# Piezoelectric gas leak valve

## Who needs it
Laboratories that admit small, steady flows of gas into a vacuum chamber. They want to set the flow by voltage, and to have the gas stop when power is lost.

## What it is
An in-line, normally closed valve driven by a piezoelectric element. It hangs in the gas line between a regulator and the chamber.

## Goals
- At least 500 sccm of air at full voltage, from one atmosphere into vacuum.
- Flow starts below 35 V at every rated inlet pressure.
- Shut at 0 V, with a leak of no more than 1e-7 scc/s of helium.
- After a change of bottle, the user can flush stale gas out of the inlet side by hand, without tools and without opening the line. Finger force: 15 N at most.
- The opening voltage can be reset while the outlet stays on a leak detector.

## Fits to
- 1/4 in (6.35 mm) tube at both ends, by two-ferrule fittings with 7/16-20 threads. The tubes come with their own nuts and ferrules.
- The laboratory's driver: 0 to 100 V DC through a straight SMA coaxial plug, outer conductor earthed.

## Limits
- Overall length 190 mm, fittings included but not the tubes' nuts; 60 mm across.
- Mass 700 g, because the tubing alone carries it.

## Use and environment
- Inlet: up to 3 bar gauge of dry, filtered, non-corrosive gas such as nitrogen, argon or helium.
- Outlet: chamber pumped to 1e-6 mbar. Nothing on that side may hold trapped gas.
- Indoors, 15 to 50 °C. No bake-out.

## Volume
- 300 a year. Processes and suppliers are open.

# The design

## What the brief asks of the seat

Air enters a choked gap at about 200 m/s, and I assume a discharge factor of 0.62. For 500 sccm the gap must then have 8.3 cm³/s ÷ 124 m/s = 0.067 mm². Round a 0.5 mm orifice that is a lift of 0.043 mm. The valve therefore needs a few hundredths of a millimetre of travel, enough force to overcome a closing spring, and a way to set the pad's height to a few micrometres.

## Design decisions

**1. A bending disc, held at its rim.** A 0.4 mm two-layer disc on a 30 mm ledge domes by 1.5 × 320 pm/V × 100 V × 15² ÷ 0.4² = 0.067 mm. As a simply supported plate it has about 31 N/mm, so it can push about 2 N. A cantilever strip of the same ceramic, 30 × 10 mm, would move 0.27 mm but push only about 0.1 N, less than the closing force chosen below. A 25 mm disc would leave a gap of about 0.027 mm and pass some 310 sccm. I take a standard 31.8 mm disc.

**2. Supply gas on the spring side.** Pressure then presses the pad onto the seat. With the flow reversed, 3 bar gauge against vacuum (0.4 MPa) on the 0.7 mm land would lift the pad with 0.15 N and cancel most of the preload. Three slots in the disc's support lead the gas round the rim.

**3. A soft pad on a narrow fixed land.** A metal-to-metal seat would need far more force to hold helium. The pad is 0.25 mm FKM, bonded to the disc. The land is 0.7 mm across round the 0.5 mm orifice, or 0.19 mm², so a 0.18 N preload gives about 1 MPa. The pad should sink about 0.01 mm.

**4. A weak flat spring for closing.** Three doglegged arms of 0.2 mm steel give an estimated 0.46 N/mm. An acrylic button lifts the hub by 0.4 mm and keeps the earthed spring off the live face. Straight arms between the same hub and screws would give about 2.6 N/mm, and 0.1 mm of height error would then shift the force by more than the whole preload.

**5. Set the disc's height, not the seat's.** A screwed seat would need a moving seal into the vacuum. Instead the support slides on a boss, and a 50 N wave spring holds it up against three M2 screw heads, without play. Ten degrees of one screw is 0.4 mm × 10/360 ÷ 3 = 0.004 mm at the centre, or about 5 V. The preload spring moves with the support, so its force stays the same.

**6. A cup over a plug.** The housing carries the seat, the disc, the jack and the outlet. The cup screws over it and carries the inlet. With the cup off, the three screws are open to a screwdriver while the disc stays wired and the outlet stays on the leak detector. The disc's live face and the jack's pin then lie bare at up to 100 V, so an acetal setting cover, packed with each valve, guards them. It pushes over the body O-ring up to the thread's end face, and its 44.2 mm bore grips the ring, which is 44.6 mm across. It is 15 mm deep inside, and the screw heads reach 12.6 mm. Its three 3.5 mm screwdriver holes come no nearer the axis than 18.3 - 1.75 = 16.5 mm, while the live face ends at 14.4 mm. The jack's pin stands 17.5 mm off the axis, so a cover turned by 60° would have a hole over it. With a screw head showing in each hole, the nearest hole's edge is 17.9 - 1.75 = 16 mm from the pin. The driver stays at 0 V unless the cup is on, or the cover is on with its holes lined up like this. The M48 × 1 thread lies on the air side of the body O-ring. Tightened to 25 N m it clamps with about 25 ÷ (0.15 × 0.048) = 3.5 kN, against 0.3 MPa × 1,500 mm² = 450 N of gas thrust. The drum is 50.8 mm across. A 55 mm drum round the same chamber would fit the space but add 88 g and break the mass limit.

**7. The purge valve sits in the cup's floor.** A tee with its own valve would add about 50 mm to a 169 mm chain. A plunger with its head inside can't be blown out. A leaf spring presses its O-ring into a 60° cone with 5.5 N. Pressing it 1 mm lets gas past the ring, along two flats and out of a 1.2 mm side vent. A shoulder screw stops the stroke.

**8. Bought tube ends.** A male connector and a reducing union bring the standard 7/16-20 ends, so a damaged fitting doesn't scrap the body. The outlet stem ends in a 12.7 mm tube, because its 9 mm bore lets a long 5 mm key through to tighten the stem. A 1/4 in tube wouldn't pass that key. A slot along the stud vents its thread to the vacuum.

**9. Live pin, earthed body.** A gas-tight SMA jack stands 17.5 mm off the axis, 8.25 mm from the outlet stem's surface, so a straight plug fits beside the stem. The return runs through a solder tag, the support and the housing to the jack's shell.

## Making, at 300 a year

All forms suit small batches without moulds.

- **Cup, housing, support (304):** turned, drilled and tapped; the cup's flats and the support's slots are milled. The seat and the shoulder under the support are cut in one chucking, and the seat is ground and polished.
- **Adapter, outlet stem, plunger (316):** turned from hexagon bar or rod. Necks behind the threads give the tool its run-out. The stem's socket is broached.
- **Button:** turned from acrylic rod.
- **Setting cover:** turned from acetal rod and drilled. It is a tool, not a part of the closed valve, so the model leaves it out.
- **Springs:** laser cut and deburred. The preload spring is blued; the 420 leaf is bent at five thicknesses' radius and hardened.
- **Pad and labels:** cut from sheet and foil.
- **Mastic:** three silicone dabs, dispensed from above.

**Bought:** bender disc with leads, SMA jack, wave spring, solder tag, O-rings, screws, connector, tape, union, nut and ferrules.

## Assembly

1. Fit the jack and the outlet stem, each with its O-ring, to the housing. Tighten the stem to 18 N m through its bore. Add the body O-ring.
2. Set the wave spring on the housing, then the support with its solder tag.
3. Bond the pad to the disc, lay the disc on the ledge, and apply and cure the mastic.
4. Add button, preload spring and three self-locking screws. Solder the leads.
5. Push the setting cover on, turn it until a screw head shows in each hole, then connect the driver. Run the disc in, bed the pad at 60 °C, and set the opening voltage straight after a full stroke. Turn the driver to 0 V, then take the cover off.
6. Fit plunger with O-ring, stop screw, leaf and its two screws in the cup.
7. Screw the cup on, with PFPE grease on the thread against galling.
8. Add the adapter, the taped connector, then nut, ferrules and union. Leak test and label.

## Check against the brief

One hazard holds up release, besides the open points in the table. The purge blows into the room, where hydrogen, which is non-corrosive too, could catch fire, so the vent must be piped to an exhaust and the plunger sealed outside it, within the 15 N and 60 mm. Two things have to be worked out: a seal that keeps all friction within 15 - 11.2 = 3.8 N and still lets the leaf shut the plunger, and a pipe connection that stands out no more than 60 - 51 = 9 mm. The model doesn't have these changes yet: its purge vent still opens into the room, and its plunger has no outer seal.

| Target | Verdict |
|---|---|
| 500 sccm | To be tested. Calculated gap 0.05 mm, so about 580 sccm |
| Opens below 35 V | To be tested. Preload, pad and one atmosphere take 0.017 mm, or 25 V. At 3 bar gauge, 0.3 MPa × 0.385 mm² ÷ 31 N/mm adds at most 0.004 mm: 31 V straight after a full stroke. Hysteresis after a rest and the pad's swelling at 50 °C have to be worked out against the 4 V left |
| Shut at 0 V, 1e-7 scc/s | To be tested |
| Gas stops when power is lost | Not shown: cut off from the driver, the disc holds its charge and can keep the valve open. It needs a bleed resistor across it, which the model lacks |
| Purge by hand, 15 N | Not met for hydrogen until the vent is piped away. To be tested for friction, with the plunger's outer seal in place. Leaf 7.4 N at full stroke plus at most 0.3 MPa × 12.6 mm² = 3.8 N of gas on the ring: at most 11.2 N without friction |
| Reset on the leak detector | Met: the screws are in reach with the outlet connected, and the setting cover guards the live parts |
| Tube ends, SMA, 100 V | Met: 7/16-20 threads and 6.4 mm sockets for 6.35 mm tube; SMA jack rated 500 V, disc 100 V |
| 190 mm long, 60 mm across | Length met: 169 mm. Width 51 mm over the foil label, to be checked again with the vent's pipe connected |
| 700 g | Met as drawn: 630 g. The vent's connection and the plunger's seal may add 70 g |
| 3 bar | Strength met: the web behind the nozzle, 1.2 mm thick across the 9.9 mm port, sees 0.75 × 0.4 × 4.95² ÷ 1.2² = 5 MPa with vacuum behind it. The cup's 1.3 mm wall at the thread relief sees (3,500 + 450) N ÷ 202 mm² = 20 MPa. 304 yields at about 200 MPa. Tightness to be tested |
| 1e-6 mbar, no trapped gas | Stud thread vented. The gaps round the tubes in the union's two sockets aren't: each socket's floor needs a groove across it, not yet in the model. Pump-down to be tested |
| 15 to 50 °C | To be tested |

**Weak spots I accept**

- The closing reserve is only 0.017 mm. Pad set and cold may take about 0.005 mm of it. More reserve would raise the opening voltage.
- Acrylic, silicone, silver and blued steel lie in the supply gas. Chlorine, ammonia and hydrogen sulfide are barred.
- Only gas above atmospheric pressure may be purged.
- Where the body thread comes tight decides the angle between jack and purge button.

design.py (build123d, millimetres) builds the pieces and their assembly, and ends with product, the parts list, where each made piece names the folder of its shop programs. Its other words: bodies: what moves as one, the first standing still; joins: how the copies of a body hold; joints: a tree, each at 0 in the pose drawn; flexible: thin and springy; stops: copies that meet at the end of a range; springs: their two ends; order: each copy with the way it comes from, and how far; show: about six seconds of the product at work; stands: false if it is held, hung or bolted down; mounted: what a wall, door or bench holds; bends: pressed aside as the other moves; in_place: wound, tied or threaded where it sits; yearly: how many are made in a year; spec: the ratings, loads, sizes and flows of such a product; harnesses: wires and cables with their ends, holds and runs, cut to length.

FILE: design.py
"""Piezoelectric gas leak valve with a purge button and 1/4 in tube fittings."""

from math import cos, degrees, radians, sin, tan

from build123d import *


EDGE = 0.3
BORE = 4.8
PITCH_20 = 1.27  # 20 threads an inch
THREAD_EDGE = 0.85
HEX_BEVEL = 30

# Body cup
DRUM_D, DRUM_L, DRUM_EDGE = 50.8, 31.75, 0.8
STEM_D, STEM_L, STEM_ROOT, SEAM_EDGE = 18.8, 24.5, 0.4, 0.15
FLATS_AF, FLATS_L, FLATS_GAP = 15.9, 12.7, 3.4
FLOOR, CHAMBER_D = 7, 43.7
BODY_THREAD, BODY_PITCH, BODY_THREAD_L, BODY_EDGE = 48, 1, 8, 0.7  # M48 x 1, on the air side, PFPE against galling, 25 N m
RELIEF_D, RELIEF_W = 48.2, 2
LEAD_IN_D, LEAD_IN_L = 44.7, 1.4

# Purge valve
PURGE_R, PURGE_BORE, PURGE_PROUD = 17.5, 2.8, 2.5
VENT_D, VENT_Z = 1.2, 3.2
PURGE_STROKE, PURGE_PLAY = 1, 0.05
GLAND_D, GLAND_CONE, NECK_D, NECK_L = 4.5, 60, 2.1, 1.1  # the plunger's neck carries the O-ring into a cone
STEP_D, STEP_SINK, HEAD_GAP = 4, 0.1, 0.2  # a step follows the O-ring into the cone, and the head stays off the floor
COLLAR_Z = -STEP_SINK - NECK_L
PURGE_RING_Z = FLOOR - STEP_SINK - 0.42
COLLAR_L, GUIDE_L, WAIST_D, WAIST_L, WAYS_AF, WAYS_L = 0.7, 1.8, 2.2, 2, 2, 2
HEAD_D, HEAD_H, CROWN_D, CROWN_Z = 8, 1, 2, 1.6
LEAF_T, LEAF_W, LEAF_TIP_R, LEAF_TAPER_X = 0.4, 16, 2, -5
LEAF_HEEL, LEAF_FOOT, LEAF_BEND_R, LEAF_CRANK = -17, 7, 2, 35
# The leaf gives 5.5 N and 1.9 N/mm, all on the ring; a vacuum inside takes 1.2 N of it; at 3.45 bar the finger needs 10.5 N
LEAF_FREE = 7  # degrees that the arm is bent further than it sits
LEAF_SCREWS = [(LEAF_HEEL + 3.2, y) for y in (-4.8, 4.8)]
M3, M3_CLEAR, M3_L, M3_DEPTH = 3, 3.2, 4, 4.8
STOP_AT, STOP_D, STOP_L, STOP_HEAD_D, STOP_HEAD_H = (17.2, 6.2), 4, HEAD_H + PURGE_STROKE, 6, 1.5

# Ports and studs: SAE J1926 size 4, 7/16-20 UNF, 11.5 of full thread before the tap's lead, 18 N m
PORT_THREAD, PORT_DEPTH, PORT_DRILL, PORT_DRILL_DEPTH = 11.11, 13.4, 9.9, 15.4
PORT_MOUTH, PORT_CONE_L, PORT_CONE = 12.4, 2.4, 12
STUD_L, STUD_NECK_D, STUD_NECK_L = 9.1, 9.25, 2.2

# Metering unit, heights from the housing's outer face
# The three spring screws are its adjusters: they draw the support down on a 50 N wave spring, 0.25 either way, without play.
# Ten degrees of one screw moves the pad 0.004, or 5 V. Only the cup comes off for this, with the outlet on a leak detector.
# The disc is run in and the pad bedded at 60 C first. The valve is then set to open at 25 V (29.5 V at 3.45 bar) straight
# after a full stroke, so its closing reserve of 0.017 is net of hysteresis; pad set and 10 C take 0.005 of it.
SHOULDER_Z, BOSS_D, BOSS_H, FIT = 14, 26, 2.6, 0.08
WAVE_D, WAVE_BORE, WAVE_T, WAVE_H = 31.6, 26.4, 0.4, 1.6  # 3 high when free
GROOVE_Z, GROOVE_W = 10.4, 2.4
ORIFICE, SEAT_D = 0.5, 0.7  # a polished land; the pad bears on it with 1.1 MPa, and with 0.8 when aged and cold
SUPPORT_D, SUPPORT_H, SKIRT_H, WEB_H, LEDGE_D, LEDGE_H, RECESS_D = 41, 4.2, 1, 1, 30, 2.8, 32.2
SLOT_W, SLOT_L = 3.4, 5
SCREW_R, SCREW_START = 18.3, 60
M2, M2_CLEAR, M2_L, M2_DEPTH = 2, 2.2, 8, 4.2
DISC_D, DISC_T, PAD_D, PAD_T = 31.8, 0.4, 5, 0.25  # the pad is of 75 Shore A sheet, moulded smooth
LIFT = 0.06  # of the disc's centre at 100 V (d31 320 pm/V), for about 580 sccm of air from one atmosphere
PAD_SINK = 0.01  # of the seat into the pad under the whole preload
DAB_H, DAB_ARC = 1.2, 12
BUTTON_D, BUTTON_FOOT, PIP_D, PIP_H, PIP_HOLE = 4, 2.4, 1.75, 0.8, 2
SPRING_T, HUB_D, ARM_W, ARM_R, ARM_ARC, EYE_D = 0.2, 6, 1.2, 10, 95, 4.2
PRELOAD = 0.4  # how far the button lifts the flat spring's hub
SUPPORT_Z = SHOULDER_Z + WAVE_H - SKIRT_H
BOSS_Z, LEDGE_Z, SUPPORT_TOP = SHOULDER_Z + BOSS_H, SUPPORT_Z + LEDGE_H, SUPPORT_Z + SUPPORT_H
SEAT_Z, DISC_TOP = LEDGE_Z - PAD_T + PAD_SINK, LEDGE_Z + DISC_T
NOZZLE_D = SEAT_D + 2 * (SEAT_Z - BOSS_Z)
BUTTON_H = SUPPORT_TOP - DISC_TOP + PRELOAD
SPANNER_D, SPANNER_DEPTH, SPANNER_R = 4, 4, 17

# Sealed SMA jack to IEC 61169-15, 1/4-36 UNS at both ends, behind the outlet stem; its plug clears stem and tube nut
JACK_R, JACK_ANGLE = 17.5, 213  # from the purge valve, or wherever the body's thread comes tight
JACK_THREAD, JACK_PITCH, JACK_SHANK, JACK_TAP_DEPTH = 6.35, 0.706, 4.5, 7
JACK_DRILL, JACK_DRILL_DEPTH, LEAD_HOLE = 5.65, 8.2, 3
JACK_FLANGE_D, JACK_FLANGE_H, JACK_AF, JACK_HEX_TOP, JACK_GROOVE_D, JACK_GROOVE = 10.5, 1.6, 8, 4.5, 8.9, 0.75
JACK_L, JACK_NOSE_D, JACK_NOSE_L, JACK_MOUTH, JACK_MOUTH_L, JACK_CORE = 11.5, 5.35, 0.8, 4.6, 1.93, 4.1
PIN_D, PIN_L, PIN_SOCKET, PIN_SOCKET_L, SLEEVE_D, SLEEVE_L = 1.27, 20, 0.94, 2.8, 2.8, 15
BEAD_H, BEAD_L = 0.25, 2

# The disc's two leads and the return's solder tag
LEAD_R, LEAD_ANGLE, LEAD_L = 12.5, 40, 13
TAG_ANGLE, TAG_TURN, TAG_T, TAG_W, TAG_L, TAG_EYE, TAG_SCREW_L = 95, 108, 0.3, 2.2, 7.9, 1, 4

# O-rings, bore and cord
BODY_RING, PORT_RING, JACK_RING, PURGE_RING = (41, 1.78), (8.92, 1.83), (6.5, 1), (2, 1)

# Inlet adapter and male connector: 1/4-18 NPT to ASME B1.20.1, both tapered 1:16.
# Where they engage, the two threads are drawn and listed plain, at the adapter's small end
ADAPTER_L, ADAPTER_AF, ADAPTER_HEX_L, ADAPTER_TURN = 18.8, 19.05, 8.8, 18
NPT_D, NPT_PITCH, NPT_TAPER, NPT_L, NPT_NECK_D = 13.72, 1.411, 1 / 16, 15.1, 12.6
NPT_MOUTH, NPT_DEPTH, NPT_DRILL, NPT_DRILL_DEPTH = 13.62, 11.5, 10.8, 14
NPT_ENGAGED = 9.2  # 2.4 turns past hand tight
NPT_END_D = round(NPT_MOUTH - NPT_DEPTH * NPT_TAPER, 2)
CONNECTOR_L, CONNECTOR_AF, CONNECTOR_HEX_L, CONNECTOR_TURN = 34.2, 14.29, 6.6, 23
TAPE_T, TAPE_SAG = 0.08, 0.3

# Two-ferrule tube fitting ends: 1/4 in (7/16-20 UNF) and 1/2 in (3/4-20 UNEF)
END_THREAD, END_L, END_NECK_D, END_NECK_L, NOSE_L = 11.11, 10.4, 9.4, 2.2, 1.6
END_SOCKET, END_SOCKET_L, END_MOUTH, CONE = 6.4, 7.9, 8.4, 20
BIG_THREAD, BIG_L, BIG_NECK_D = 19.05, 11.7, 17.3
BIG_SOCKET, BIG_SOCKET_L, BIG_MOUTH = 12.8, 12.7, 15.2

# Outlet stem, nut and reducing union
OUTLET_D, OUTLET_L, TUBE_D, TUBE_L = 18.5, 28.5, 12.7, 23.8
TUBE_BORE, TUBE_BORE_L = 9, 47
KEY_AF, KEY_PILOT = 5.05, 5.2  # a long 5 mm key to ISO 2936 tightens the stem through its bore
BLEED_W, BLEED_R = 1.5, 4.7  # a slot that vents the stud's thread to the vacuum
NUT_L, NUT_AF, NUT_GAP, NUT_TURN = 17.5, 22.23, 2.4, 35
NUT_COLLAR_D, NUT_COLLAR_L, NUT_EDGE = 21.6, 3, 1
NUT_WALL, NUT_BORE, NUT_RELIEF_D, NUT_RELIEF_Z, NUT_RELIEF_W = 2.5, 17.8, 19.2, 6, 2.6
UNION_L, UNION_AF, UNION_ROOT = 29.4, 20.64, 0.6
FERRULE_D, FERRULE_TIP_D, BACK_FERRULE_L, FERRULE_NOSE = 16.4, 13.2, 2.4, 0.9
NUT_X = DRUM_L + OUTLET_L + NUT_GAP
UNION_X = DRUM_L + OUTLET_L + TUBE_L - BIG_SOCKET_L
FERRULE_X = NUT_X + NUT_WALL + BACK_FERRULE_L
CONNECTOR_X = -STEM_L - ADAPTER_L + NPT_ENGAGED

# Foil labels
FOIL_T, LABEL_W, LABEL_CORNER, LABEL_TOP = 0.15, 16, 1.5, 70
LABEL_L = 63.5
LABEL_ARC = degrees(2 * LABEL_L / (DRUM_D + FOIL_T))
PURGE_LABEL_D, PURGE_LABEL_HOLE = 12.7, 3.3

UP = (Align.CENTER, Align.CENTER, Align.MIN)
OUTWARD = (Align.MIN, Align.CENTER)


def polar(radius, angle, z=0):
    return radius * cos(radians(angle)), radius * sin(radians(angle)), z


def turned(*outline):
    """A solid of revolution about z, from its corners as (diameter, z)."""
    with BuildPart() as solid:
        with BuildSketch(Plane.XZ):
            with BuildLine():
                Polyline([(d / 2, z) for d, z in outline], close=True)
            make_face()
        revolve(axis=Axis.Z)
    return solid.part


def rod(d, start, end, low=0, high=0):
    """A round length on the z axis, chamfered at its low and high end."""
    with BuildPart() as solid:
        with Locations((0, 0, start)):
            Cylinder(d / 2, end - start, align=UP)
        for index, size in ((0, low), (-1, high)):
            if size:
                chamfer(solid.faces().sort_by(Axis.Z)[index].edges(), size)
    return solid.part


def hex_bevel(af):
    """The cone that takes off a hexagon's corners, as (diameter, depth)."""
    small, large = af - 0.1, af / cos(radians(30)) + 0.1
    return [(small, 0), (large, (large - small) / 2 * tan(radians(HEX_BEVEL)))]


def hexagon(af, start, end):
    """A spanner hexagon with bevelled corners."""
    (small, _), (large, bevel) = hex_bevel(af)
    with BuildPart() as solid:
        add(turned((0, start), (small, start), (large, start + bevel), (large, end - bevel), (small, end), (0, end)))
        with BuildSketch(Plane.XY.offset(start)):
            RegularPolygon(af / 2, 6, major_radius=False)
        extrude(amount=end - start, mode=Mode.INTERSECT)
    return solid.part


def drilled(d, depth):
    """A blind hole from z = 0 upward, with a 140 degree point."""
    return turned((0, 0), (d, 0), (d, depth), (0, depth + d / 2 / tan(radians(70))))


def port_cone():
    """The O-ring cone of a port, as (diameter, depth)."""
    throat = PORT_MOUTH - 2 * PORT_CONE_L * tan(radians(PORT_CONE))
    return [(PORT_MOUTH, 0), (throat, PORT_CONE_L), (PORT_DRILL, PORT_CONE_L + (throat - PORT_DRILL) / 2)]


def port():
    """The room of a straight-thread port, its mouth on z = 0."""
    with BuildPart() as room:
        add(rod(PORT_DRILL, 0, PORT_DRILL_DEPTH))
        add(rod(PORT_THREAD, 0, PORT_DEPTH))
        add(turned((0, 0), *port_cone(), (0, PORT_DEPTH)))
    return room.part


def stud():
    """The stud for a port, below its shoulder on z = 0."""
    with BuildPart() as end:
        add(rod(STUD_NECK_D, -STUD_NECK_L, 0))
        add(rod(PORT_THREAD, -STUD_L, -STUD_NECK_L, THREAD_EDGE, THREAD_EDGE))
    return end.part


def tube_end(thread, neck_d, length):
    """Nose, thread and neck of a tube fitting, its tip on z = 0."""
    flank = (thread - neck_d) / 2
    with BuildPart() as end:
        add(rod(neck_d, 0, length, EDGE))
        add(rod(thread, NOSE_L, length - END_NECK_L, flank, flank))
    return end.part


def cone_depth(mouth, d):
    """How deep a ferrule cone has narrowed to d."""
    return (mouth - d) / 2 / tan(radians(CONE))


def tube_socket(d, depth, mouth):
    """The ferrule cone and tube socket of a tube fitting, its mouth on z = 0."""
    return turned((0, 0), (mouth, 0), (d, cone_depth(mouth, d)), (d, depth), (0, depth))


def make_body_cup():
    shoulder = DRUM_L - BODY_THREAD_L
    with BuildPart() as cup:
        add(rod(DRUM_D, 0, DRUM_L, DRUM_EDGE, DRUM_EDGE))
        add(rod(STEM_D, -STEM_L, 0, SEAM_EDGE))
        fillet(cup.faces().filter_by(Plane.XY).sort_by(Axis.Z)[1].inner_wires()[0].edges(), STEM_ROOT)
        with BuildSketch(Plane.XY.offset(-FLATS_GAP)):  # spanner flats
            with PolarLocations(FLATS_AF / 2, 2):
                Rectangle(STEM_D, STEM_D, align=OUTWARD)
        extrude(amount=-FLATS_L, mode=Mode.SUBTRACT)
        # Chamber with the O-ring's lead-in, thread and relief
        add(turned((0, FLOOR), (CHAMBER_D, FLOOR), (CHAMBER_D, shoulder - LEAD_IN_L), (LEAD_IN_D, shoulder), (0, shoulder)),
            mode=Mode.SUBTRACT)
        add(rod(BODY_THREAD, shoulder, DRUM_L), mode=Mode.SUBTRACT)
        add(rod(RELIEF_D, shoulder, shoulder + RELIEF_W), mode=Mode.SUBTRACT)
        with Locations((0, 0, -STEM_L)):
            add(port(), mode=Mode.SUBTRACT)
        Hole(BORE / 2)
        with Locations((PURGE_R, 0, FLOOR)):
            CounterSinkHole(PURGE_BORE / 2, GLAND_D / 2, counter_sink_angle=GLAND_CONE)
        with BuildSketch(Plane.YZ.offset(PURGE_R)):
            with Locations((0, VENT_Z)):
                Circle(VENT_D / 2)
        extrude(amount=DRUM_D / 2, mode=Mode.SUBTRACT)
        with Locations([(x, y, FLOOR) for x, y in (*LEAF_SCREWS, STOP_AT)]):
            Hole(M3 / 2, M3_DEPTH)
    return cup.part


def make_housing():
    """The plug that closes the cup and carries the seat"""
    with BuildPart() as housing:
        add(rod(BODY_THREAD, 0, BODY_THREAD_L, BODY_EDGE, BODY_EDGE))
        add(rod(CHAMBER_D - FIT, BODY_THREAD_L, SHOULDER_Z, high=EDGE))
        with BuildSketch(Plane.XY.offset(GROOVE_Z)):
            Circle(CHAMBER_D / 2)
            Circle(BODY_RING[0] / 2, mode=Mode.SUBTRACT)
        extrude(amount=GROOVE_W, mode=Mode.SUBTRACT)
        add(rod(BOSS_D - FIT, SHOULDER_Z, BOSS_Z, high=SEAM_EDGE))
        with Locations((0, 0, BOSS_Z)):
            Cone(NOZZLE_D / 2, SEAT_D / 2, SEAT_Z - BOSS_Z, align=UP)
        add(port(), mode=Mode.SUBTRACT)
        Hole(ORIFICE / 2)
        with Locations((JACK_R, 0)):
            add(drilled(JACK_DRILL, JACK_DRILL_DEPTH), mode=Mode.SUBTRACT)
            Hole(JACK_THREAD / 2, JACK_TAP_DEPTH)
            Hole(LEAD_HOLE / 2)
        with PolarLocations(SPANNER_R, 2, 90):
            add(drilled(SPANNER_D, SPANNER_DEPTH), mode=Mode.SUBTRACT)
        with Locations((0, 0, SHOULDER_Z)), PolarLocations(SCREW_R, 3, SCREW_START):
            Hole(M2 / 2, M2_DEPTH)
    return housing.part


def make_wave_spring():
    """Three waves, drawn at their working height"""
    rise = (WAVE_H - WAVE_T) / 2
    rims = [Edge.make_spline([polar(d / 2, a, rise + rise * cos(radians(3 * a))) for a in range(0, 360, 10)], periodic=True)
            for d in (WAVE_BORE, WAVE_D)]
    with BuildPart() as spring:
        extrude(Face.make_surface_from_curves(*rims), amount=WAVE_T, dir=(0, 0, 1))
    return spring.part


def make_disc_support():
    """The ring whose ledge carries the disc's rim; its web lies on the wave spring and slides on the housing's boss"""
    with BuildPart() as support:
        add(rod(SUPPORT_D, 0, SUPPORT_H, EDGE, EDGE))
        with Locations((0, 0, SUPPORT_H)):
            CounterBoreHole(BOSS_D / 2, RECESS_D / 2, SUPPORT_H - LEDGE_H)
        add(rod(LEDGE_D, SKIRT_H + WEB_H, LEDGE_H), mode=Mode.SUBTRACT)
        Hole(RECESS_D / 2, SKIRT_H)
        with BuildSketch():  # ways round the disc for the gas and the jack's pin
            with PolarLocations(JACK_R - (SLOT_L - SLOT_W) / 2, 3):
                SlotOverall(SLOT_L, SLOT_W)
        extrude(amount=SUPPORT_H, mode=Mode.SUBTRACT)
        with PolarLocations(SCREW_R, 3, SCREW_START):
            Hole(M2_CLEAR / 2)
        with Locations(polar(SCREW_R, TAG_ANGLE)):
            Hole(M2 / 2)
    return support.part


def make_bender_disc():
    with BuildPart() as disc:
        Cylinder(DISC_D / 2, DISC_T, align=UP)
    return disc.part


def make_seal_pad():
    with BuildPart() as pad:
        Cylinder(PAD_D / 2, PAD_T, align=UP)
    return pad.part


def make_mastic_dab():
    """Silicone over the disc's insulated rim: the recess centres the disc, and this keeps it there"""
    with BuildPart() as dab:
        with BuildSketch(Plane.XZ):
            with Locations((LEDGE_D / 2, 0)):
                Rectangle((RECESS_D - LEDGE_D) / 2, DAB_H, align=Align.MIN)
            Rectangle(DISC_D / 2, DISC_T, align=Align.MIN, mode=Mode.SUBTRACT)
        revolve(axis=Axis.Z, revolution_arc=DAB_ARC)
    return dab.part


def make_preload_button():
    """It insulates the spring from the disc's live face"""
    with BuildPart() as button:
        add(rod(BUTTON_D, 0, BUTTON_H, (BUTTON_D - BUTTON_FOOT) / 2))
        add(rod(PIP_D, BUTTON_H, BUTTON_H + PIP_H))
    return button.part


def make_preload_spring():
    """A flat spring whose three doglegged arms bend without stretching"""
    with BuildPart() as spring:
        with BuildSketch(mode=Mode.PRIVATE) as arm:
            with BuildLine(mode=Mode.PRIVATE):
                bow = CenterArc((0, 0), ARM_R, 0, ARM_ARC)
            SlotArc(bow, ARM_W)
            SlotCenterPoint(bow @ 1 / 2, bow @ 1, ARM_W)
            SlotCenterPoint(((ARM_R + SCREW_R) / 2, 0), (SCREW_R, 0), ARM_W)
            with Locations((SCREW_R, 0)):
                Circle(EYE_D / 2)
                Circle(M2_CLEAR / 2, mode=Mode.SUBTRACT)
        with BuildSketch():
            Circle(HUB_D / 2)
            with PolarLocations(0, 3, SCREW_START):
                add(arm.sketch)
            Circle(PIP_HOLE / 2, mode=Mode.SUBTRACT)
        extrude(amount=SPRING_T)
    return spring.part


def make_purge_plunger():
    """The cup's floor is at z = 0. A round collar keeps the O-ring in the neck."""
    land_d, waist_z = PURGE_BORE - PURGE_PLAY, GUIDE_L - FLOOR
    with BuildPart() as plunger:
        add(rod(land_d, -FLOOR - PURGE_PROUD, waist_z, EDGE))
        add(rod(WAIST_D, waist_z, waist_z + WAIST_L))
        add(rod(land_d, waist_z + WAIST_L, COLLAR_Z))
        with BuildSketch(Plane.XY.offset(COLLAR_Z - COLLAR_L)):
            with PolarLocations(WAYS_AF / 2, 2):
                Rectangle(land_d, land_d, align=OUTWARD)
        extrude(amount=-WAYS_L, mode=Mode.SUBTRACT)
        add(rod(NECK_D, COLLAR_Z, -STEP_SINK))
        add(rod(STEP_D, -STEP_SINK, HEAD_GAP))
        add(rod(HEAD_D, HEAD_GAP, HEAD_H))
        add(rod(CROWN_D, HEAD_H, CROWN_Z))
    return plunger.part


def make_stop_screw():
    """Its shoulder stands on z = 0, and its head overhangs the plunger's"""
    with BuildPart() as screw:
        add(rod(M3, -M3_L, 0, EDGE))
        add(rod(STOP_D, 0, STOP_L))
        add(rod(STOP_HEAD_D, STOP_L, STOP_L + STOP_HEAD_H, high=EDGE))
        with Locations((0, 0, STOP_L + STOP_HEAD_H)):
            Box(STOP_HEAD_D, 0.8, STOP_HEAD_H, mode=Mode.SUBTRACT)
    return screw.part


def leaf_line():
    """The corners of the retainer spring's middle line, as (x, z)."""
    knee = LEAF_HEEL + LEAF_FOOT + (LEAF_BEND_R + LEAF_T / 2) * tan(radians(LEAF_CRANK / 2))
    low, high = LEAF_T / 2, CROWN_Z + LEAF_T / 2
    return [(LEAF_HEEL, low), (knee, low), (knee + CROWN_Z / tan(radians(LEAF_CRANK)), high), (PURGE_R + 2 * LEAF_TIP_R, high)]


def leaf_plan(stretch=0):
    """The retainer spring from above; its blank is longer by what the crank takes up."""
    with BuildSketch() as plan:
        with Locations((stretch, 0)):
            Polygon((LEAF_TAPER_X, -LEAF_W / 2), (PURGE_R, -LEAF_TIP_R), (PURGE_R, LEAF_TIP_R), (LEAF_TAPER_X, LEAF_W / 2), align=None)
        with Locations((LEAF_HEEL, 0)):
            Rectangle(LEAF_TAPER_X + stretch - LEAF_HEEL, LEAF_W, align=OUTWARD)
        fillet(plan.vertices().group_by(Axis.X)[0], 2)
        with Locations((PURGE_R + stretch, 0)):
            Circle(LEAF_TIP_R)
        with Locations(LEAF_SCREWS):
            Circle(M3_CLEAR / 2, mode=Mode.SUBTRACT)
    return plan.sketch


def make_retainer_spring():
    """The cranked leaf that holds the purge plunger shut"""
    with BuildPart() as leaf:
        with BuildSketch(Plane.XZ):
            with BuildLine():
                FilletPolyline(leaf_line(), radius=LEAF_BEND_R + LEAF_T / 2)
                offset(amount=LEAF_T / 2)
            make_face()
        extrude(amount=LEAF_W, both=True)
        extrude(leaf_plan(), amount=2 * CROWN_Z, mode=Mode.INTERSECT)
    return leaf.part


def make_inlet_adapter():
    with BuildPart() as adapter:
        add(rod(STEM_D, 0, ADAPTER_L - ADAPTER_HEX_L, SEAM_EDGE))
        add(hexagon(ADAPTER_AF, ADAPTER_L - ADAPTER_HEX_L, ADAPTER_L))
        add(stud())
        with Locations(Location((0, 0, ADAPTER_L), (180, 0, 0))):
            add(drilled(NPT_DRILL, NPT_DRILL_DEPTH), mode=Mode.SUBTRACT)
        with Locations((0, 0, ADAPTER_L)):
            CounterSinkHole(NPT_END_D / 2, NPT_MOUTH / 2, NPT_DEPTH, 90)
        Hole(BORE / 2)
    return adapter.part


def taped_turns(d):
    """The pipe thread outside the adapter, as deep as the tape sinks into it; its turns are drawn as rings"""
    count = int((NPT_L - NPT_ENGAGED) / NPT_PITCH)
    ridges = [(d - 2 * TAPE_SAG * (n % 2), NPT_ENGAGED + n * NPT_PITCH / 2) for n in range(2 * count + 1)]
    return turned((0, NPT_ENGAGED), *ridges, (d, NPT_L), (0, NPT_L))


def make_male_connector():
    hex_end = CONNECTOR_L - END_L
    with BuildPart() as connector:
        add(rod(NPT_END_D, 0, NPT_ENGAGED, THREAD_EDGE))
        add(taped_turns(NPT_D))
        add(rod(NPT_NECK_D, NPT_L, hex_end - CONNECTOR_HEX_L))
        add(hexagon(CONNECTOR_AF, hex_end - CONNECTOR_HEX_L, hex_end))
        with Locations(Location((0, 0, CONNECTOR_L), (180, 0, 0))):
            add(tube_end(END_THREAD, END_NECK_D, END_L))
            add(tube_socket(END_SOCKET, END_SOCKET_L, END_MOUTH), mode=Mode.SUBTRACT)
        Hole(BORE / 2)
    return connector.part


def make_thread_tape():
    """The tape outside the adapter; what is crushed between the flanks is left out"""
    with BuildPart() as tape:
        add(taped_turns(NPT_D + 2 * TAPE_T))
        add(taped_turns(NPT_D), mode=Mode.SUBTRACT)
    return tape.part


def make_outlet_stem():
    with BuildPart() as stem:
        add(rod(OUTLET_D, 0, OUTLET_L, EDGE, EDGE))
        add(rod(TUBE_D, OUTLET_L, OUTLET_L + TUBE_L, high=EDGE))
        add(stud())
        with Locations(Location((0, 0, OUTLET_L + TUBE_L), (180, 0, 0))):
            add(drilled(TUBE_BORE, TUBE_BORE_L), mode=Mode.SUBTRACT)
        Hole(KEY_PILOT / 2)
        with BuildSketch(Plane.XY.offset(-STUD_L)):
            RegularPolygon(KEY_AF / 2, 6, major_radius=False)
        extrude(amount=OUTLET_L, mode=Mode.SUBTRACT)
        with BuildSketch():
            with Locations((BLEED_R, 0)):
                Rectangle(BLEED_W, BLEED_W, align=OUTWARD)
        extrude(amount=-STUD_L, mode=Mode.SUBTRACT)
    return stem.part


def make_reducing_union():
    with BuildPart() as union:
        add(hexagon(UNION_AF, BIG_L, UNION_L - END_L))
        add(tube_end(BIG_THREAD, BIG_NECK_D, BIG_L))
        fillet(union.edges().filter_by_position(Axis.Z, BIG_L - 0.01, BIG_L + 0.01).sort_by(SortBy.LENGTH)[0], UNION_ROOT)
        add(tube_socket(BIG_SOCKET, BIG_SOCKET_L, BIG_MOUTH), mode=Mode.SUBTRACT)
        with Locations(Location((0, 0, UNION_L), (180, 0, 0))):
            add(tube_end(END_THREAD, END_NECK_D, END_L))
            add(tube_socket(END_SOCKET, END_SOCKET_L, END_MOUTH), mode=Mode.SUBTRACT)
        Hole(BORE / 2)
    return union.part


def make_tube_nut():
    with BuildPart() as nut:
        add(rod(NUT_COLLAR_D, 0, NUT_COLLAR_L))
        fillet(nut.edges().sort_by(Axis.Z)[0], NUT_EDGE)
        add(hexagon(NUT_AF, NUT_COLLAR_L, NUT_L))
        with Locations((0, 0, NUT_L)):
            CounterBoreHole(BIG_SOCKET / 2, NUT_BORE / 2, NUT_L - NUT_WALL)
        add(rod(BIG_THREAD, NUT_RELIEF_Z, NUT_L), mode=Mode.SUBTRACT)
        add(rod(NUT_RELIEF_D, NUT_RELIEF_Z, NUT_RELIEF_Z + NUT_RELIEF_W), mode=Mode.SUBTRACT)
    return nut.part


def ferrule_nose():
    """The back ferrule's nose, which lies in the front ferrule's rear."""
    return turned((0, 0), (FERRULE_TIP_D + 2 * FERRULE_NOSE, 0), (FERRULE_TIP_D, FERRULE_NOSE), (0, FERRULE_NOSE))


def make_front_ferrule():
    cone = [(d, UNION_X - FERRULE_X + cone_depth(BIG_MOUTH, d)) for d in (FERRULE_D, FERRULE_TIP_D)]
    with BuildPart() as ferrule:
        add(turned((0, 0), (FERRULE_D, 0), *cone, (0, cone[1][1])))
        add(ferrule_nose(), mode=Mode.SUBTRACT)
        Hole(TUBE_D / 2)
    return ferrule.part


def make_back_ferrule():
    with BuildPart() as ferrule:
        add(rod(FERRULE_D, -BACK_FERRULE_L, 0, EDGE))
        add(ferrule_nose())
        Hole(TUBE_D / 2)
    return ferrule.part


def jack_bead(d):
    """The bead that holds the jack's pin in its insulator, and that in its shell"""
    return rod(d + 2 * BEAD_H, -BEAD_L, 0)


def make_jack_shell():
    """Its flange lies on z = 0, with the O-ring's groove under it"""
    with BuildPart() as shell:
        add(rod(JACK_FLANGE_D, 0, JACK_FLANGE_H, high=EDGE))
        Hole(JACK_GROOVE_D / 2, JACK_GROOVE)
        add(hexagon(JACK_AF, JACK_FLANGE_H, JACK_HEX_TOP))
        add(rod(JACK_THREAD, -JACK_SHANK, JACK_L - JACK_NOSE_L, EDGE, EDGE))
        add(rod(JACK_NOSE_D, 0, JACK_L))
        with Locations((0, 0, JACK_L)):
            CounterBoreHole(JACK_CORE / 2, JACK_MOUTH / 2, JACK_MOUTH_L)
        add(jack_bead(JACK_CORE), mode=Mode.SUBTRACT)
    return shell.part


def make_jack_insulator():
    with BuildPart() as insulator:
        add(rod(JACK_CORE, -JACK_SHANK, JACK_L - JACK_MOUTH_L))
        add(rod(SLEEVE_D, -SLEEVE_L, 0))
        add(jack_bead(JACK_CORE))
        add(jack_bead(PIN_D), mode=Mode.SUBTRACT)
        Hole(PIN_D / 2)
    return insulator.part


def make_jack_pin():
    with BuildPart() as pin:
        add(rod(PIN_D, -PIN_L, JACK_L - JACK_MOUTH_L))
        add(jack_bead(PIN_D))
        with Locations((0, 0, JACK_L - JACK_MOUTH_L)):
            Hole(PIN_SOCKET / 2, PIN_SOCKET_L)
    return pin.part


def make_solder_tag():
    with BuildPart() as tag:
        with BuildSketch():
            Circle(EYE_D / 2)
            SlotCenterPoint((TAG_L / 2, 0), (TAG_L, 0), TAG_W)
            Circle(M2_CLEAR / 2, mode=Mode.SUBTRACT)
            with Locations((TAG_L, 0)):
                Circle(TAG_EYE / 2, mode=Mode.SUBTRACT)
        extrude(amount=TAG_T)
    return tag.part


def make_flow_label():
    with BuildPart() as label:
        with BuildSketch(Plane.XZ):
            with Locations((DRUM_D / 2, 0)):
                Rectangle(FOIL_T, LABEL_W, align=OUTWARD)
        revolve(axis=Axis.Z, revolution_arc=LABEL_ARC)
        fillet(label.edges().sort_by(SortBy.LENGTH)[:4], LABEL_CORNER)
    return label.part


def make_purge_label():
    with BuildPart() as label:
        Cylinder(PURGE_LABEL_D / 2, FOIL_T, align=UP)
        Hole(PURGE_LABEL_HOLE / 2)
    return label.part


def make_o_ring(bore, cord):
    """Drawn round, as it is before it is squeezed"""
    with BuildPart() as ring:
        Torus((bore + cord) / 2, cord / 2)
    return ring.part


def make_pan_screw(d, length, head_d):
    head_h = 0.8 * d
    with BuildPart() as screw:  # ISO 7045
        Cylinder(head_d / 2, head_h, align=UP)
        fillet(screw.edges().sort_by(Axis.Z)[-1], head_h / 2)
        add(rod(d, -length, 0, d / 8))
        with BuildSketch(Plane.XY.offset(head_h)):
            Rectangle(d, d / 4)
            Rectangle(d / 4, d)
        extrude(amount=-head_h / 2, mode=Mode.SUBTRACT)
    return screw.part


def downstream(x, turn=0):
    """A place on the valve's axis: z toward the outlet, x turned up from the front."""
    return Plane((x, 0, DRUM_D / 2), (0, -cos(radians(turn)), sin(radians(turn))), (1, 0, 0)).location


def upstream(x, turn=0):
    """The same, with z toward the inlet."""
    return downstream(x, turn) * Rot(180, 0, 0)


def in_cup(x=0, y=0, z=0):
    return downstream(0) * Pos(x, y, z)


def on_housing(x=0, y=0, z=0):
    return upstream(DRUM_L, JACK_ANGLE) * Pos(x, y, z)


def on_tag(x=0, z=0):
    return on_housing(*polar(SCREW_R, TAG_ANGLE, SUPPORT_TOP)) * Rot(0, 0, TAG_ANGLE + TAG_TURN) * Pos(x, 0, z)

if __name__ == "__main__":
    jack = on_housing(JACK_R) * Rot(180, 0, 0)
    port_ring, dab = make_o_ring(*PORT_RING), make_mastic_dab()
    spring_screw, retainer_screw = make_pan_screw(M2, M2_L, 4), make_pan_screw(M3, M3_L, 5.6)
    eyes = [on_housing(z=SUPPORT_TOP + SPRING_T) * eye for eye in PolarLocations(SCREW_R, 3, SCREW_START)]
    assembly = Compound(children=[
        on_housing() * make_housing(),  # Housing-1
        in_cup() * make_body_cup(),  # Body cup-1
        on_housing(z=GROOVE_Z + GROOVE_W / 2) * make_o_ring(*BODY_RING),  # Body O-ring-1
        on_housing(z=SHOULDER_Z) * Rot(0, 0, SCREW_START) * make_wave_spring(),  # Wave spring-1
        on_housing(z=SUPPORT_Z) * make_disc_support(),  # Disc support-1
        on_housing(z=LEDGE_Z - PAD_T) * make_seal_pad(),  # Seal pad-1
        on_housing(z=LEDGE_Z) * make_bender_disc(),  # Bender disc-1
        *[on_housing(z=LEDGE_Z) * place * dab for place in PolarLocations(0, 3, (SCREW_START - DAB_ARC) / 2)],  # Mastic dab
        on_housing(z=DISC_TOP) * make_preload_button(),  # Preload button-1
        on_housing(z=SUPPORT_TOP) * make_preload_spring(),  # Preload spring-1
        *[eye * spring_screw for eye in eyes],  # Spring screw
        on_tag() * make_solder_tag(),  # Solder tag-1
        on_tag(z=TAG_T) * make_pan_screw(M2, TAG_SCREW_L, 4),  # Tag screw-1
        jack * make_jack_shell(),  # Jack shell-1
        jack * make_jack_insulator(),  # Jack insulator-1
        jack * make_jack_pin(),  # Jack pin-1
        jack * Pos(0, 0, JACK_GROOVE / 2) * make_o_ring(*JACK_RING),  # Jack O-ring-1
        in_cup(PURGE_R, 0, PURGE_RING_Z) * make_o_ring(*PURGE_RING),  # Purge O-ring-1
        in_cup(PURGE_R, 0, FLOOR) * make_purge_plunger(),  # Purge plunger-1
        in_cup(*STOP_AT, FLOOR) * make_stop_screw(),  # Stop screw-1
        in_cup(z=FLOOR) * make_retainer_spring(),  # Retainer spring-1
        *[in_cup(x, y, FLOOR + LEAF_T) * retainer_screw for x, y in LEAF_SCREWS],  # Retainer screw
        in_cup(z=-STEM_L + PORT_RING[1] / 2) * port_ring,  # Port O-ring-1
        on_housing(z=PORT_RING[1] / 2) * port_ring,  # Port O-ring-2
        upstream(-STEM_L, ADAPTER_TURN) * make_inlet_adapter(),  # Inlet adapter-1
        upstream(CONNECTOR_X, CONNECTOR_TURN) * make_male_connector(),  # Male connector-1
        upstream(CONNECTOR_X) * make_thread_tape(),  # Thread tape-1
        downstream(DRUM_L) * make_outlet_stem(),  # Outlet stem-1
        downstream(NUT_X, NUT_TURN) * make_tube_nut(),  # Tube nut-1
        downstream(FERRULE_X) * make_back_ferrule(),  # Back ferrule-1
        downstream(FERRULE_X) * make_front_ferrule(),  # Front ferrule-1
        downstream(UNION_X, NUT_TURN) * make_reducing_union(),  # Reducing union-1
        downstream(DRUM_L / 2, LABEL_TOP) * make_flow_label(),  # Flow label-1
        in_cup(PURGE_R, 0, -FOIL_T) * make_purge_label(),  # Purge label-1
    ])


def point(place):
    return list(place.position)


def thread(male, d, pitch, start, end, x=0):
    return {"male": male, "d": d, "pitch": pitch, "from": [x, 0, start], "to": [x, 0, end]}


def stainless(folder, grade, *threads):
    return {"folder": folder, "material": f"stainless steel {grade}", "finish": "stainless steel", "threads": list(threads)}


def bought_316(name, grams, *threads):
    return {"bought": name, "material": "stainless steel 316", "finish": "stainless steel", "grams": grams, "threads": list(threads)}


def fkm_ring(size, grade=""):
    return {"bought": "ORING {}x{}".format(*size) + grade, "material": "rubber FKM", "finish": "black rubber"}


def heading(angle, rise=0):
    """A direction over the housing's inner face."""
    return list((on_housing(*polar(1, angle, rise)).position - on_housing().position).normalized())


def lead(name, net, colour, slot, terminal, place):
    """One of the leads that the disc comes with, soldered to the terminal over the support's slot at that angle."""
    return {"name": name, "after": "Spring screw-1",
            "ends": {"disc": {"on": "Bender disc-1", "by": "lead", "at": point(on_housing(*polar(LEAD_R, slot + LEAD_ANGLE, DISC_TOP))),
                              "out": heading(slot + LEAD_ANGLE - 100, 0.4)},
                     "terminal": {"on": terminal, "by": "solder", "at": point(place), "out": heading(slot + 160)}},
            "runs": [["disc", LEAD_L, "terminal"]],
            "wires": [[net, "disc.1", "terminal.1", f"AWG30 PTFE {colour}", 1e-5]]}


def put(way, *copies, travel=40):
    return {"put": list(copies), "from": way, "travel": travel}


INLET, OUTLET = [-1, 0, 0], [1, 0, 0]
INLET_X, OUTLET_X = CONNECTOR_X - CONNECTOR_L, UNION_X + UNION_L
JACK = "SMA bulkhead jack, gas-tight, 1/4-36, extended pin and dielectric, 500 V"
TAPER = {"taper": "1:16"}
DABS = [f"Mastic dab-{n}" for n in (1, 2, 3)]
SPRING_SCREWS = [f"Spring screw-{n}" for n in (1, 2, 3)]
RETAINER_SCREWS = [f"Retainer screw-{n}" for n in (1, 2)]
JACK_PARTS = ["Jack shell-1", "Jack insulator-1", "Jack pin-1"]

product = {
    "name": "Piezoelectric gas leak valve",
    "yearly": 300,
    "pieces": {
        "Body cup": stainless("body_cup", 304, thread(False, BODY_THREAD, BODY_PITCH, DRUM_L, DRUM_L - BODY_THREAD_L + RELIEF_W),
                              thread(False, PORT_THREAD, PITCH_20, -STEM_L, PORT_DEPTH - STEM_L)),
        "Housing": stainless("housing", 304, thread(True, BODY_THREAD, BODY_PITCH, 0, BODY_THREAD_L),
                             thread(False, PORT_THREAD, PITCH_20, 0, PORT_DEPTH),
                             thread(False, JACK_THREAD, JACK_PITCH, 0, JACK_TAP_DEPTH, JACK_R)),
        "Disc support": stainless("disc_support", 304),
        "Purge plunger": stainless("purge_plunger", 316),
        "Inlet adapter": stainless("inlet_adapter", 316, thread(True, PORT_THREAD, PITCH_20, -STUD_NECK_L, -STUD_L),
                                   thread(False, NPT_END_D, NPT_PITCH, ADAPTER_L, ADAPTER_L - NPT_DEPTH) | TAPER),
        "Outlet stem": stainless("outlet_stem", 316, thread(True, PORT_THREAD, PITCH_20, -STUD_NECK_L, -STUD_L)),
        "Preload spring": {"folder": "preload_spring", "material": "spring steel", "finish": "blackened steel", "flexible": True},
        "Retainer spring": {**stainless("retainer_spring", 420), "flexible": True},
        "Preload button": {"folder": "preload_button", "material": "acrylic", "finish": "clear"},
        "Seal pad": {"folder": "seal_pad", "material": "rubber FKM", "finish": "black rubber"},
        "Mastic dab": {"folder": "mastic_dab", "material": "silicone", "finish": "white rubber"},
        "Flow label": {"folder": "flow_label", "material": "aluminium 1050-H14", "finish": "aluminium"},
        "Purge label": {"folder": "purge_label", "material": "aluminium 1050-H14", "finish": "aluminium"},
        "Bender disc": {"bought": "piezo bimorph disc 31.8 x 0.4, soft PZT, series poled, insulated rim 1.5 wide, two PTFE leads, 100 V 0.001 W",
                        "material": "ceramic PZT", "finish": "silver", "grams": 2.4, "flexible": True},
        "Jack shell": {"bought": JACK, "material": "brass", "finish": "nickel", "grams": 3.7,
                       "threads": [thread(True, JACK_THREAD, JACK_PITCH, 0, -JACK_SHANK)]},
        "Jack insulator": {"bought": JACK, "material": "PTFE", "finish": "white plastic", "grams": 0.5},
        "Jack pin": {"bought": JACK, "material": "brass", "finish": "gold", "grams": 0.4},
        "Solder tag": {"bought": "solder tag M2, straight", "material": "brass, tinned", "finish": "tinned", "grams": 0.06},
        "Wave spring": {"bought": "wave spring washer 31.6 x 26.4 x 0.4, free height 3, 50 N at 1.6, stainless",
                        "material": "stainless spring steel 301", "finish": "stainless steel", "grams": 0.7, "flexible": True},
        "Male connector": bought_316("two-ferrule male connector body, 1/4 in tube x 1/4 NPT", 29,
                                     thread(True, NPT_END_D, NPT_PITCH, NPT_L, 0) | TAPER,
                                     thread(True, END_THREAD, PITCH_20, CONNECTOR_L - END_L + END_NECK_L, CONNECTOR_L - NOSE_L)),
        "Reducing union": bought_316("two-ferrule reducing union body, 1/2 in x 1/4 in tube", 35,
                                     thread(True, BIG_THREAD, PITCH_20, BIG_L - END_NECK_L, NOSE_L),
                                     thread(True, END_THREAD, PITCH_20, UNION_L - END_L + END_NECK_L, UNION_L - NOSE_L)),
        "Tube nut": bought_316("nut for 1/2 in two-ferrule tube fitting, silver-plated thread", 23,
                               thread(False, BIG_THREAD, PITCH_20, NUT_L, NUT_RELIEF_Z + NUT_RELIEF_W)),
        "Front ferrule": bought_316("front ferrule for 1/2 in tube", 3),
        "Back ferrule": bought_316("back ferrule for 1/2 in tube", 2),
        "Thread tape": {"bought": "PTFE thread seal tape", "material": "PTFE", "finish": "#f4f1dc plastic", "grams": 0.1, "flexible": True},
        "Body O-ring": fkm_ring(BODY_RING),
        "Port O-ring": fkm_ring(PORT_RING),
        "Jack O-ring": fkm_ring(JACK_RING),
        "Purge O-ring": fkm_ring(PURGE_RING, ", FKM 60 Shore A"),
        "Spring screw": bought_316(f"ISO7045 M2x{M2_L}, self-locking by a PCTFE pellet", 0.3, thread(True, M2, 0.4, 0, -M2_L)),
        "Tag screw": {"bought": f"ISO7045 M2x{TAG_SCREW_L}", "material": "stainless steel 316", "finish": "stainless steel"},
        "Stop screw": bought_316(f"slotted low-head shoulder screw {STOP_D} x {STOP_L}, M3 x {M3_L}", 0.7, thread(True, M3, 0.5, 0, -M3_L)),
        "Retainer screw": {"bought": f"ISO7045 M3x{M3_L}", "material": "brass", "finish": "nickel"},
    },
    "bodies": {"valve body": ["Housing-1"], "pad": ["Bender disc-1", "Seal pad-1", "Preload button-1"],
               "plunger": ["Purge plunger-1", "Purge O-ring-1"]},
    "joins": [
        ["Seal pad-1", "Bender disc-1", "glue"],
        *[[dab, "Disc support-1", "glue"] for dab in DABS],  # it sticks to the disc's rim too, and gives with it
        ["Front ferrule-1", "Outlet stem-1", "crimp"],  # the nut swages both ferrules onto the tube
        ["Back ferrule-1", "Outlet stem-1", "crimp"],
        ["Thread tape-1", "Male connector-1", "linked"],  # wound on, then crushed in the thread
        ["Flow label-1", "Body cup-1", "glue"],
        ["Purge label-1", "Body cup-1", "glue"],
    ],
    "joints": [
        {"name": "lift", "type": "slide", "on": "valve body", "moves": "pad", "at": point(on_housing(z=LEDGE_Z)),
         "axis": INLET, "range": [0, LIFT]},
        {"name": "purge", "type": "slide", "on": "valve body", "moves": "plunger", "at": point(in_cup(PURGE_R)),
         "axis": OUTLET, "range": [0, PURGE_STROKE]},
    ],
    "stops": [
        {"joint": "lift", "at": 0, "between": ["Seal pad-1", "Housing-1"]},
        {"joint": "purge", "at": 0, "between": ["Purge O-ring-1", "Body cup-1"]},
        {"joint": "purge", "at": PURGE_STROKE, "between": ["Purge plunger-1", "Stop screw-1"]},
    ],
    "bends": [["Preload spring-1", "Preload button-1"]],
    "springs": [{"copy": "Retainer spring-1", "from": ["valve body", point(in_cup(LEAF_HEEL + LEAF_FOOT, 0, FLOOR))],
                 "to": ["plunger", point(in_cup(PURGE_R, 0, FLOOR + CROWN_Z))]}],
    # The return runs from the lower electrode through its lead, the tag, support, wave spring, screws and housing to the jack's shell
    "harnesses": [lead("Lead", "+100V", "red", 0, "Jack pin-1", on_housing(JACK_R - PIN_D / 2, 0, PIN_L - 0.5)),
                  lead("Return", "GND", "black", 120, "Solder tag-1", on_tag(TAG_L, TAG_T + 0.4))],
    "order": [
        {"put": ["Housing-1"]},
        {"group": "jack", "steps": [{"put": JACK_PARTS}, put(INLET, "Jack O-ring-1")]},
        put(OUTLET, "@jack"),
        {"group": "stem", "steps": [{"put": ["Outlet stem-1"]}, put(INLET, "Port O-ring-2")]},
        put(OUTLET, "@stem"),
        put(INLET, "Body O-ring-1"),
        put(INLET, "Wave spring-1"),
        {"group": "support", "steps": [{"put": ["Disc support-1"]}, put(INLET, "Solder tag-1"), put(INLET, "Tag screw-1")]},
        put(INLET, "@support"),
        {"group": "disc", "steps": [{"put": ["Bender disc-1"]}, put(OUTLET, "Seal pad-1")]},
        put(INLET, "@disc"),
        {"put": DABS, "in_place": "poured"},
        put(INLET, "Preload button-1"),
        put(INLET, "Preload spring-1"),
        put(INLET, *SPRING_SCREWS),
        {"group": "poppet", "steps": [{"put": ["Purge plunger-1"]}, put(INLET, "Purge O-ring-1")]},
        {"group": "cup", "steps": [{"put": ["Body cup-1"]}, put(OUTLET, "@poppet"), put(OUTLET, "Stop screw-1"),
                                   put(OUTLET, "Retainer spring-1"), put(OUTLET, *RETAINER_SCREWS)]},
        put(INLET, "@cup"),
        {"group": "adapter", "steps": [{"put": ["Inlet adapter-1"]}, put(OUTLET, "Port O-ring-1")]},
        put(INLET, "@adapter"),
        {"group": "connector", "steps": [{"put": ["Male connector-1"]}, {"put": ["Thread tape-1"], "in_place": "wound"}]},
        put(INLET, "@connector"),
        put(OUTLET, "Tube nut-1"),
        put(OUTLET, "Back ferrule-1"),
        put(OUTLET, "Front ferrule-1"),
        put(OUTLET, "Reducing union-1"),
        put([0, -1, 0], "Flow label-1"),
        put(INLET, "Purge label-1", travel=75),
    ],
    "show": [
        {"move": {"purge": PURGE_STROKE}, "seconds": 1}, {"move": {"purge": 0}, "seconds": 1},
        {"move": {"lift": LIFT / 2}, "seconds": 1.5}, {"move": {"lift": LIFT}, "seconds": 1.5}, {"move": {"lift": 0}, "seconds": 1},
    ],
    "stands": False,
    "mounted": ["Male connector-1", "Reducing union-1"],  # it hangs in the gas line
    "spec": {
        "size": [169, DRUM_D, DRUM_D], "grams": 630,
        "volts": 100, "watts": 0.001, "bar": 3.45, "mbar": 1e-7, "range_c": [10, 60],
        "bake_c": 60,
        "meets": ["N2", "Ar", "He", "H2", "O2"],
        "vacuum": ["Housing-1", "Seal pad-1", "Port O-ring-2", "Outlet stem-1", "Front ferrule-1", "Reducing union-1"],
        "wetted": ["Male connector-1", "Inlet adapter-1", "Body cup-1", "Housing-1", "Disc support-1", "Bender disc-1", "Seal pad-1",
                   "Preload button-1", "Preload spring-1", "Retainer spring-1", "Purge plunger-1", *DABS, "Outlet stem-1", "Reducing union-1",
                   "Wave spring-1", *SPRING_SCREWS, *RETAINER_SCREWS, "Stop screw-1", "Tag screw-1", "Solder tag-1", *JACK_PARTS,
                   "Thread tape-1", "Front ferrule-1", "Body O-ring-1", "Jack O-ring-1", "Purge O-ring-1", "Port O-ring-1", "Port O-ring-2"],
        "mates": [["Male connector-1", "7/16-20", point(downstream(INLET_X)), INLET],
                  ["Reducing union-1", "7/16-20", point(downstream(OUTLET_X)), OUTLET],
                  ["Outlet stem-1", "tube 12.7", point(downstream(UNION_X + BIG_SOCKET_L)), OUTLET],
                  ["Male connector-1", "1/4 NPT"], ["Jack shell-1", "SMA jack"]],
        "loads": [{"in": "Body cup-1", "bar": 3.45}],
        "work": [{"drive": "purge", "by": "finger", "out": "purge", "travel": PURGE_STROKE}],
        "flows": [{"of": "nitrogen", "bar": 3.45, "in": point(downstream(INLET_X + 1)), "out": point(downstream(OUTLET_X - 1)),
                   "open": {"lift": LIFT}, "shut": {"lift": 0}, "bore": 0.3},
                  {"of": "nitrogen", "bar": 3.45, "in": point(downstream(INLET_X + 1)), "out": point(in_cup(DRUM_D / 2 - 1, 0, VENT_Z)),
                   "open": {"purge": PURGE_STROKE}, "shut": {"purge": 0}, "bore": 0.5}],
    },
}
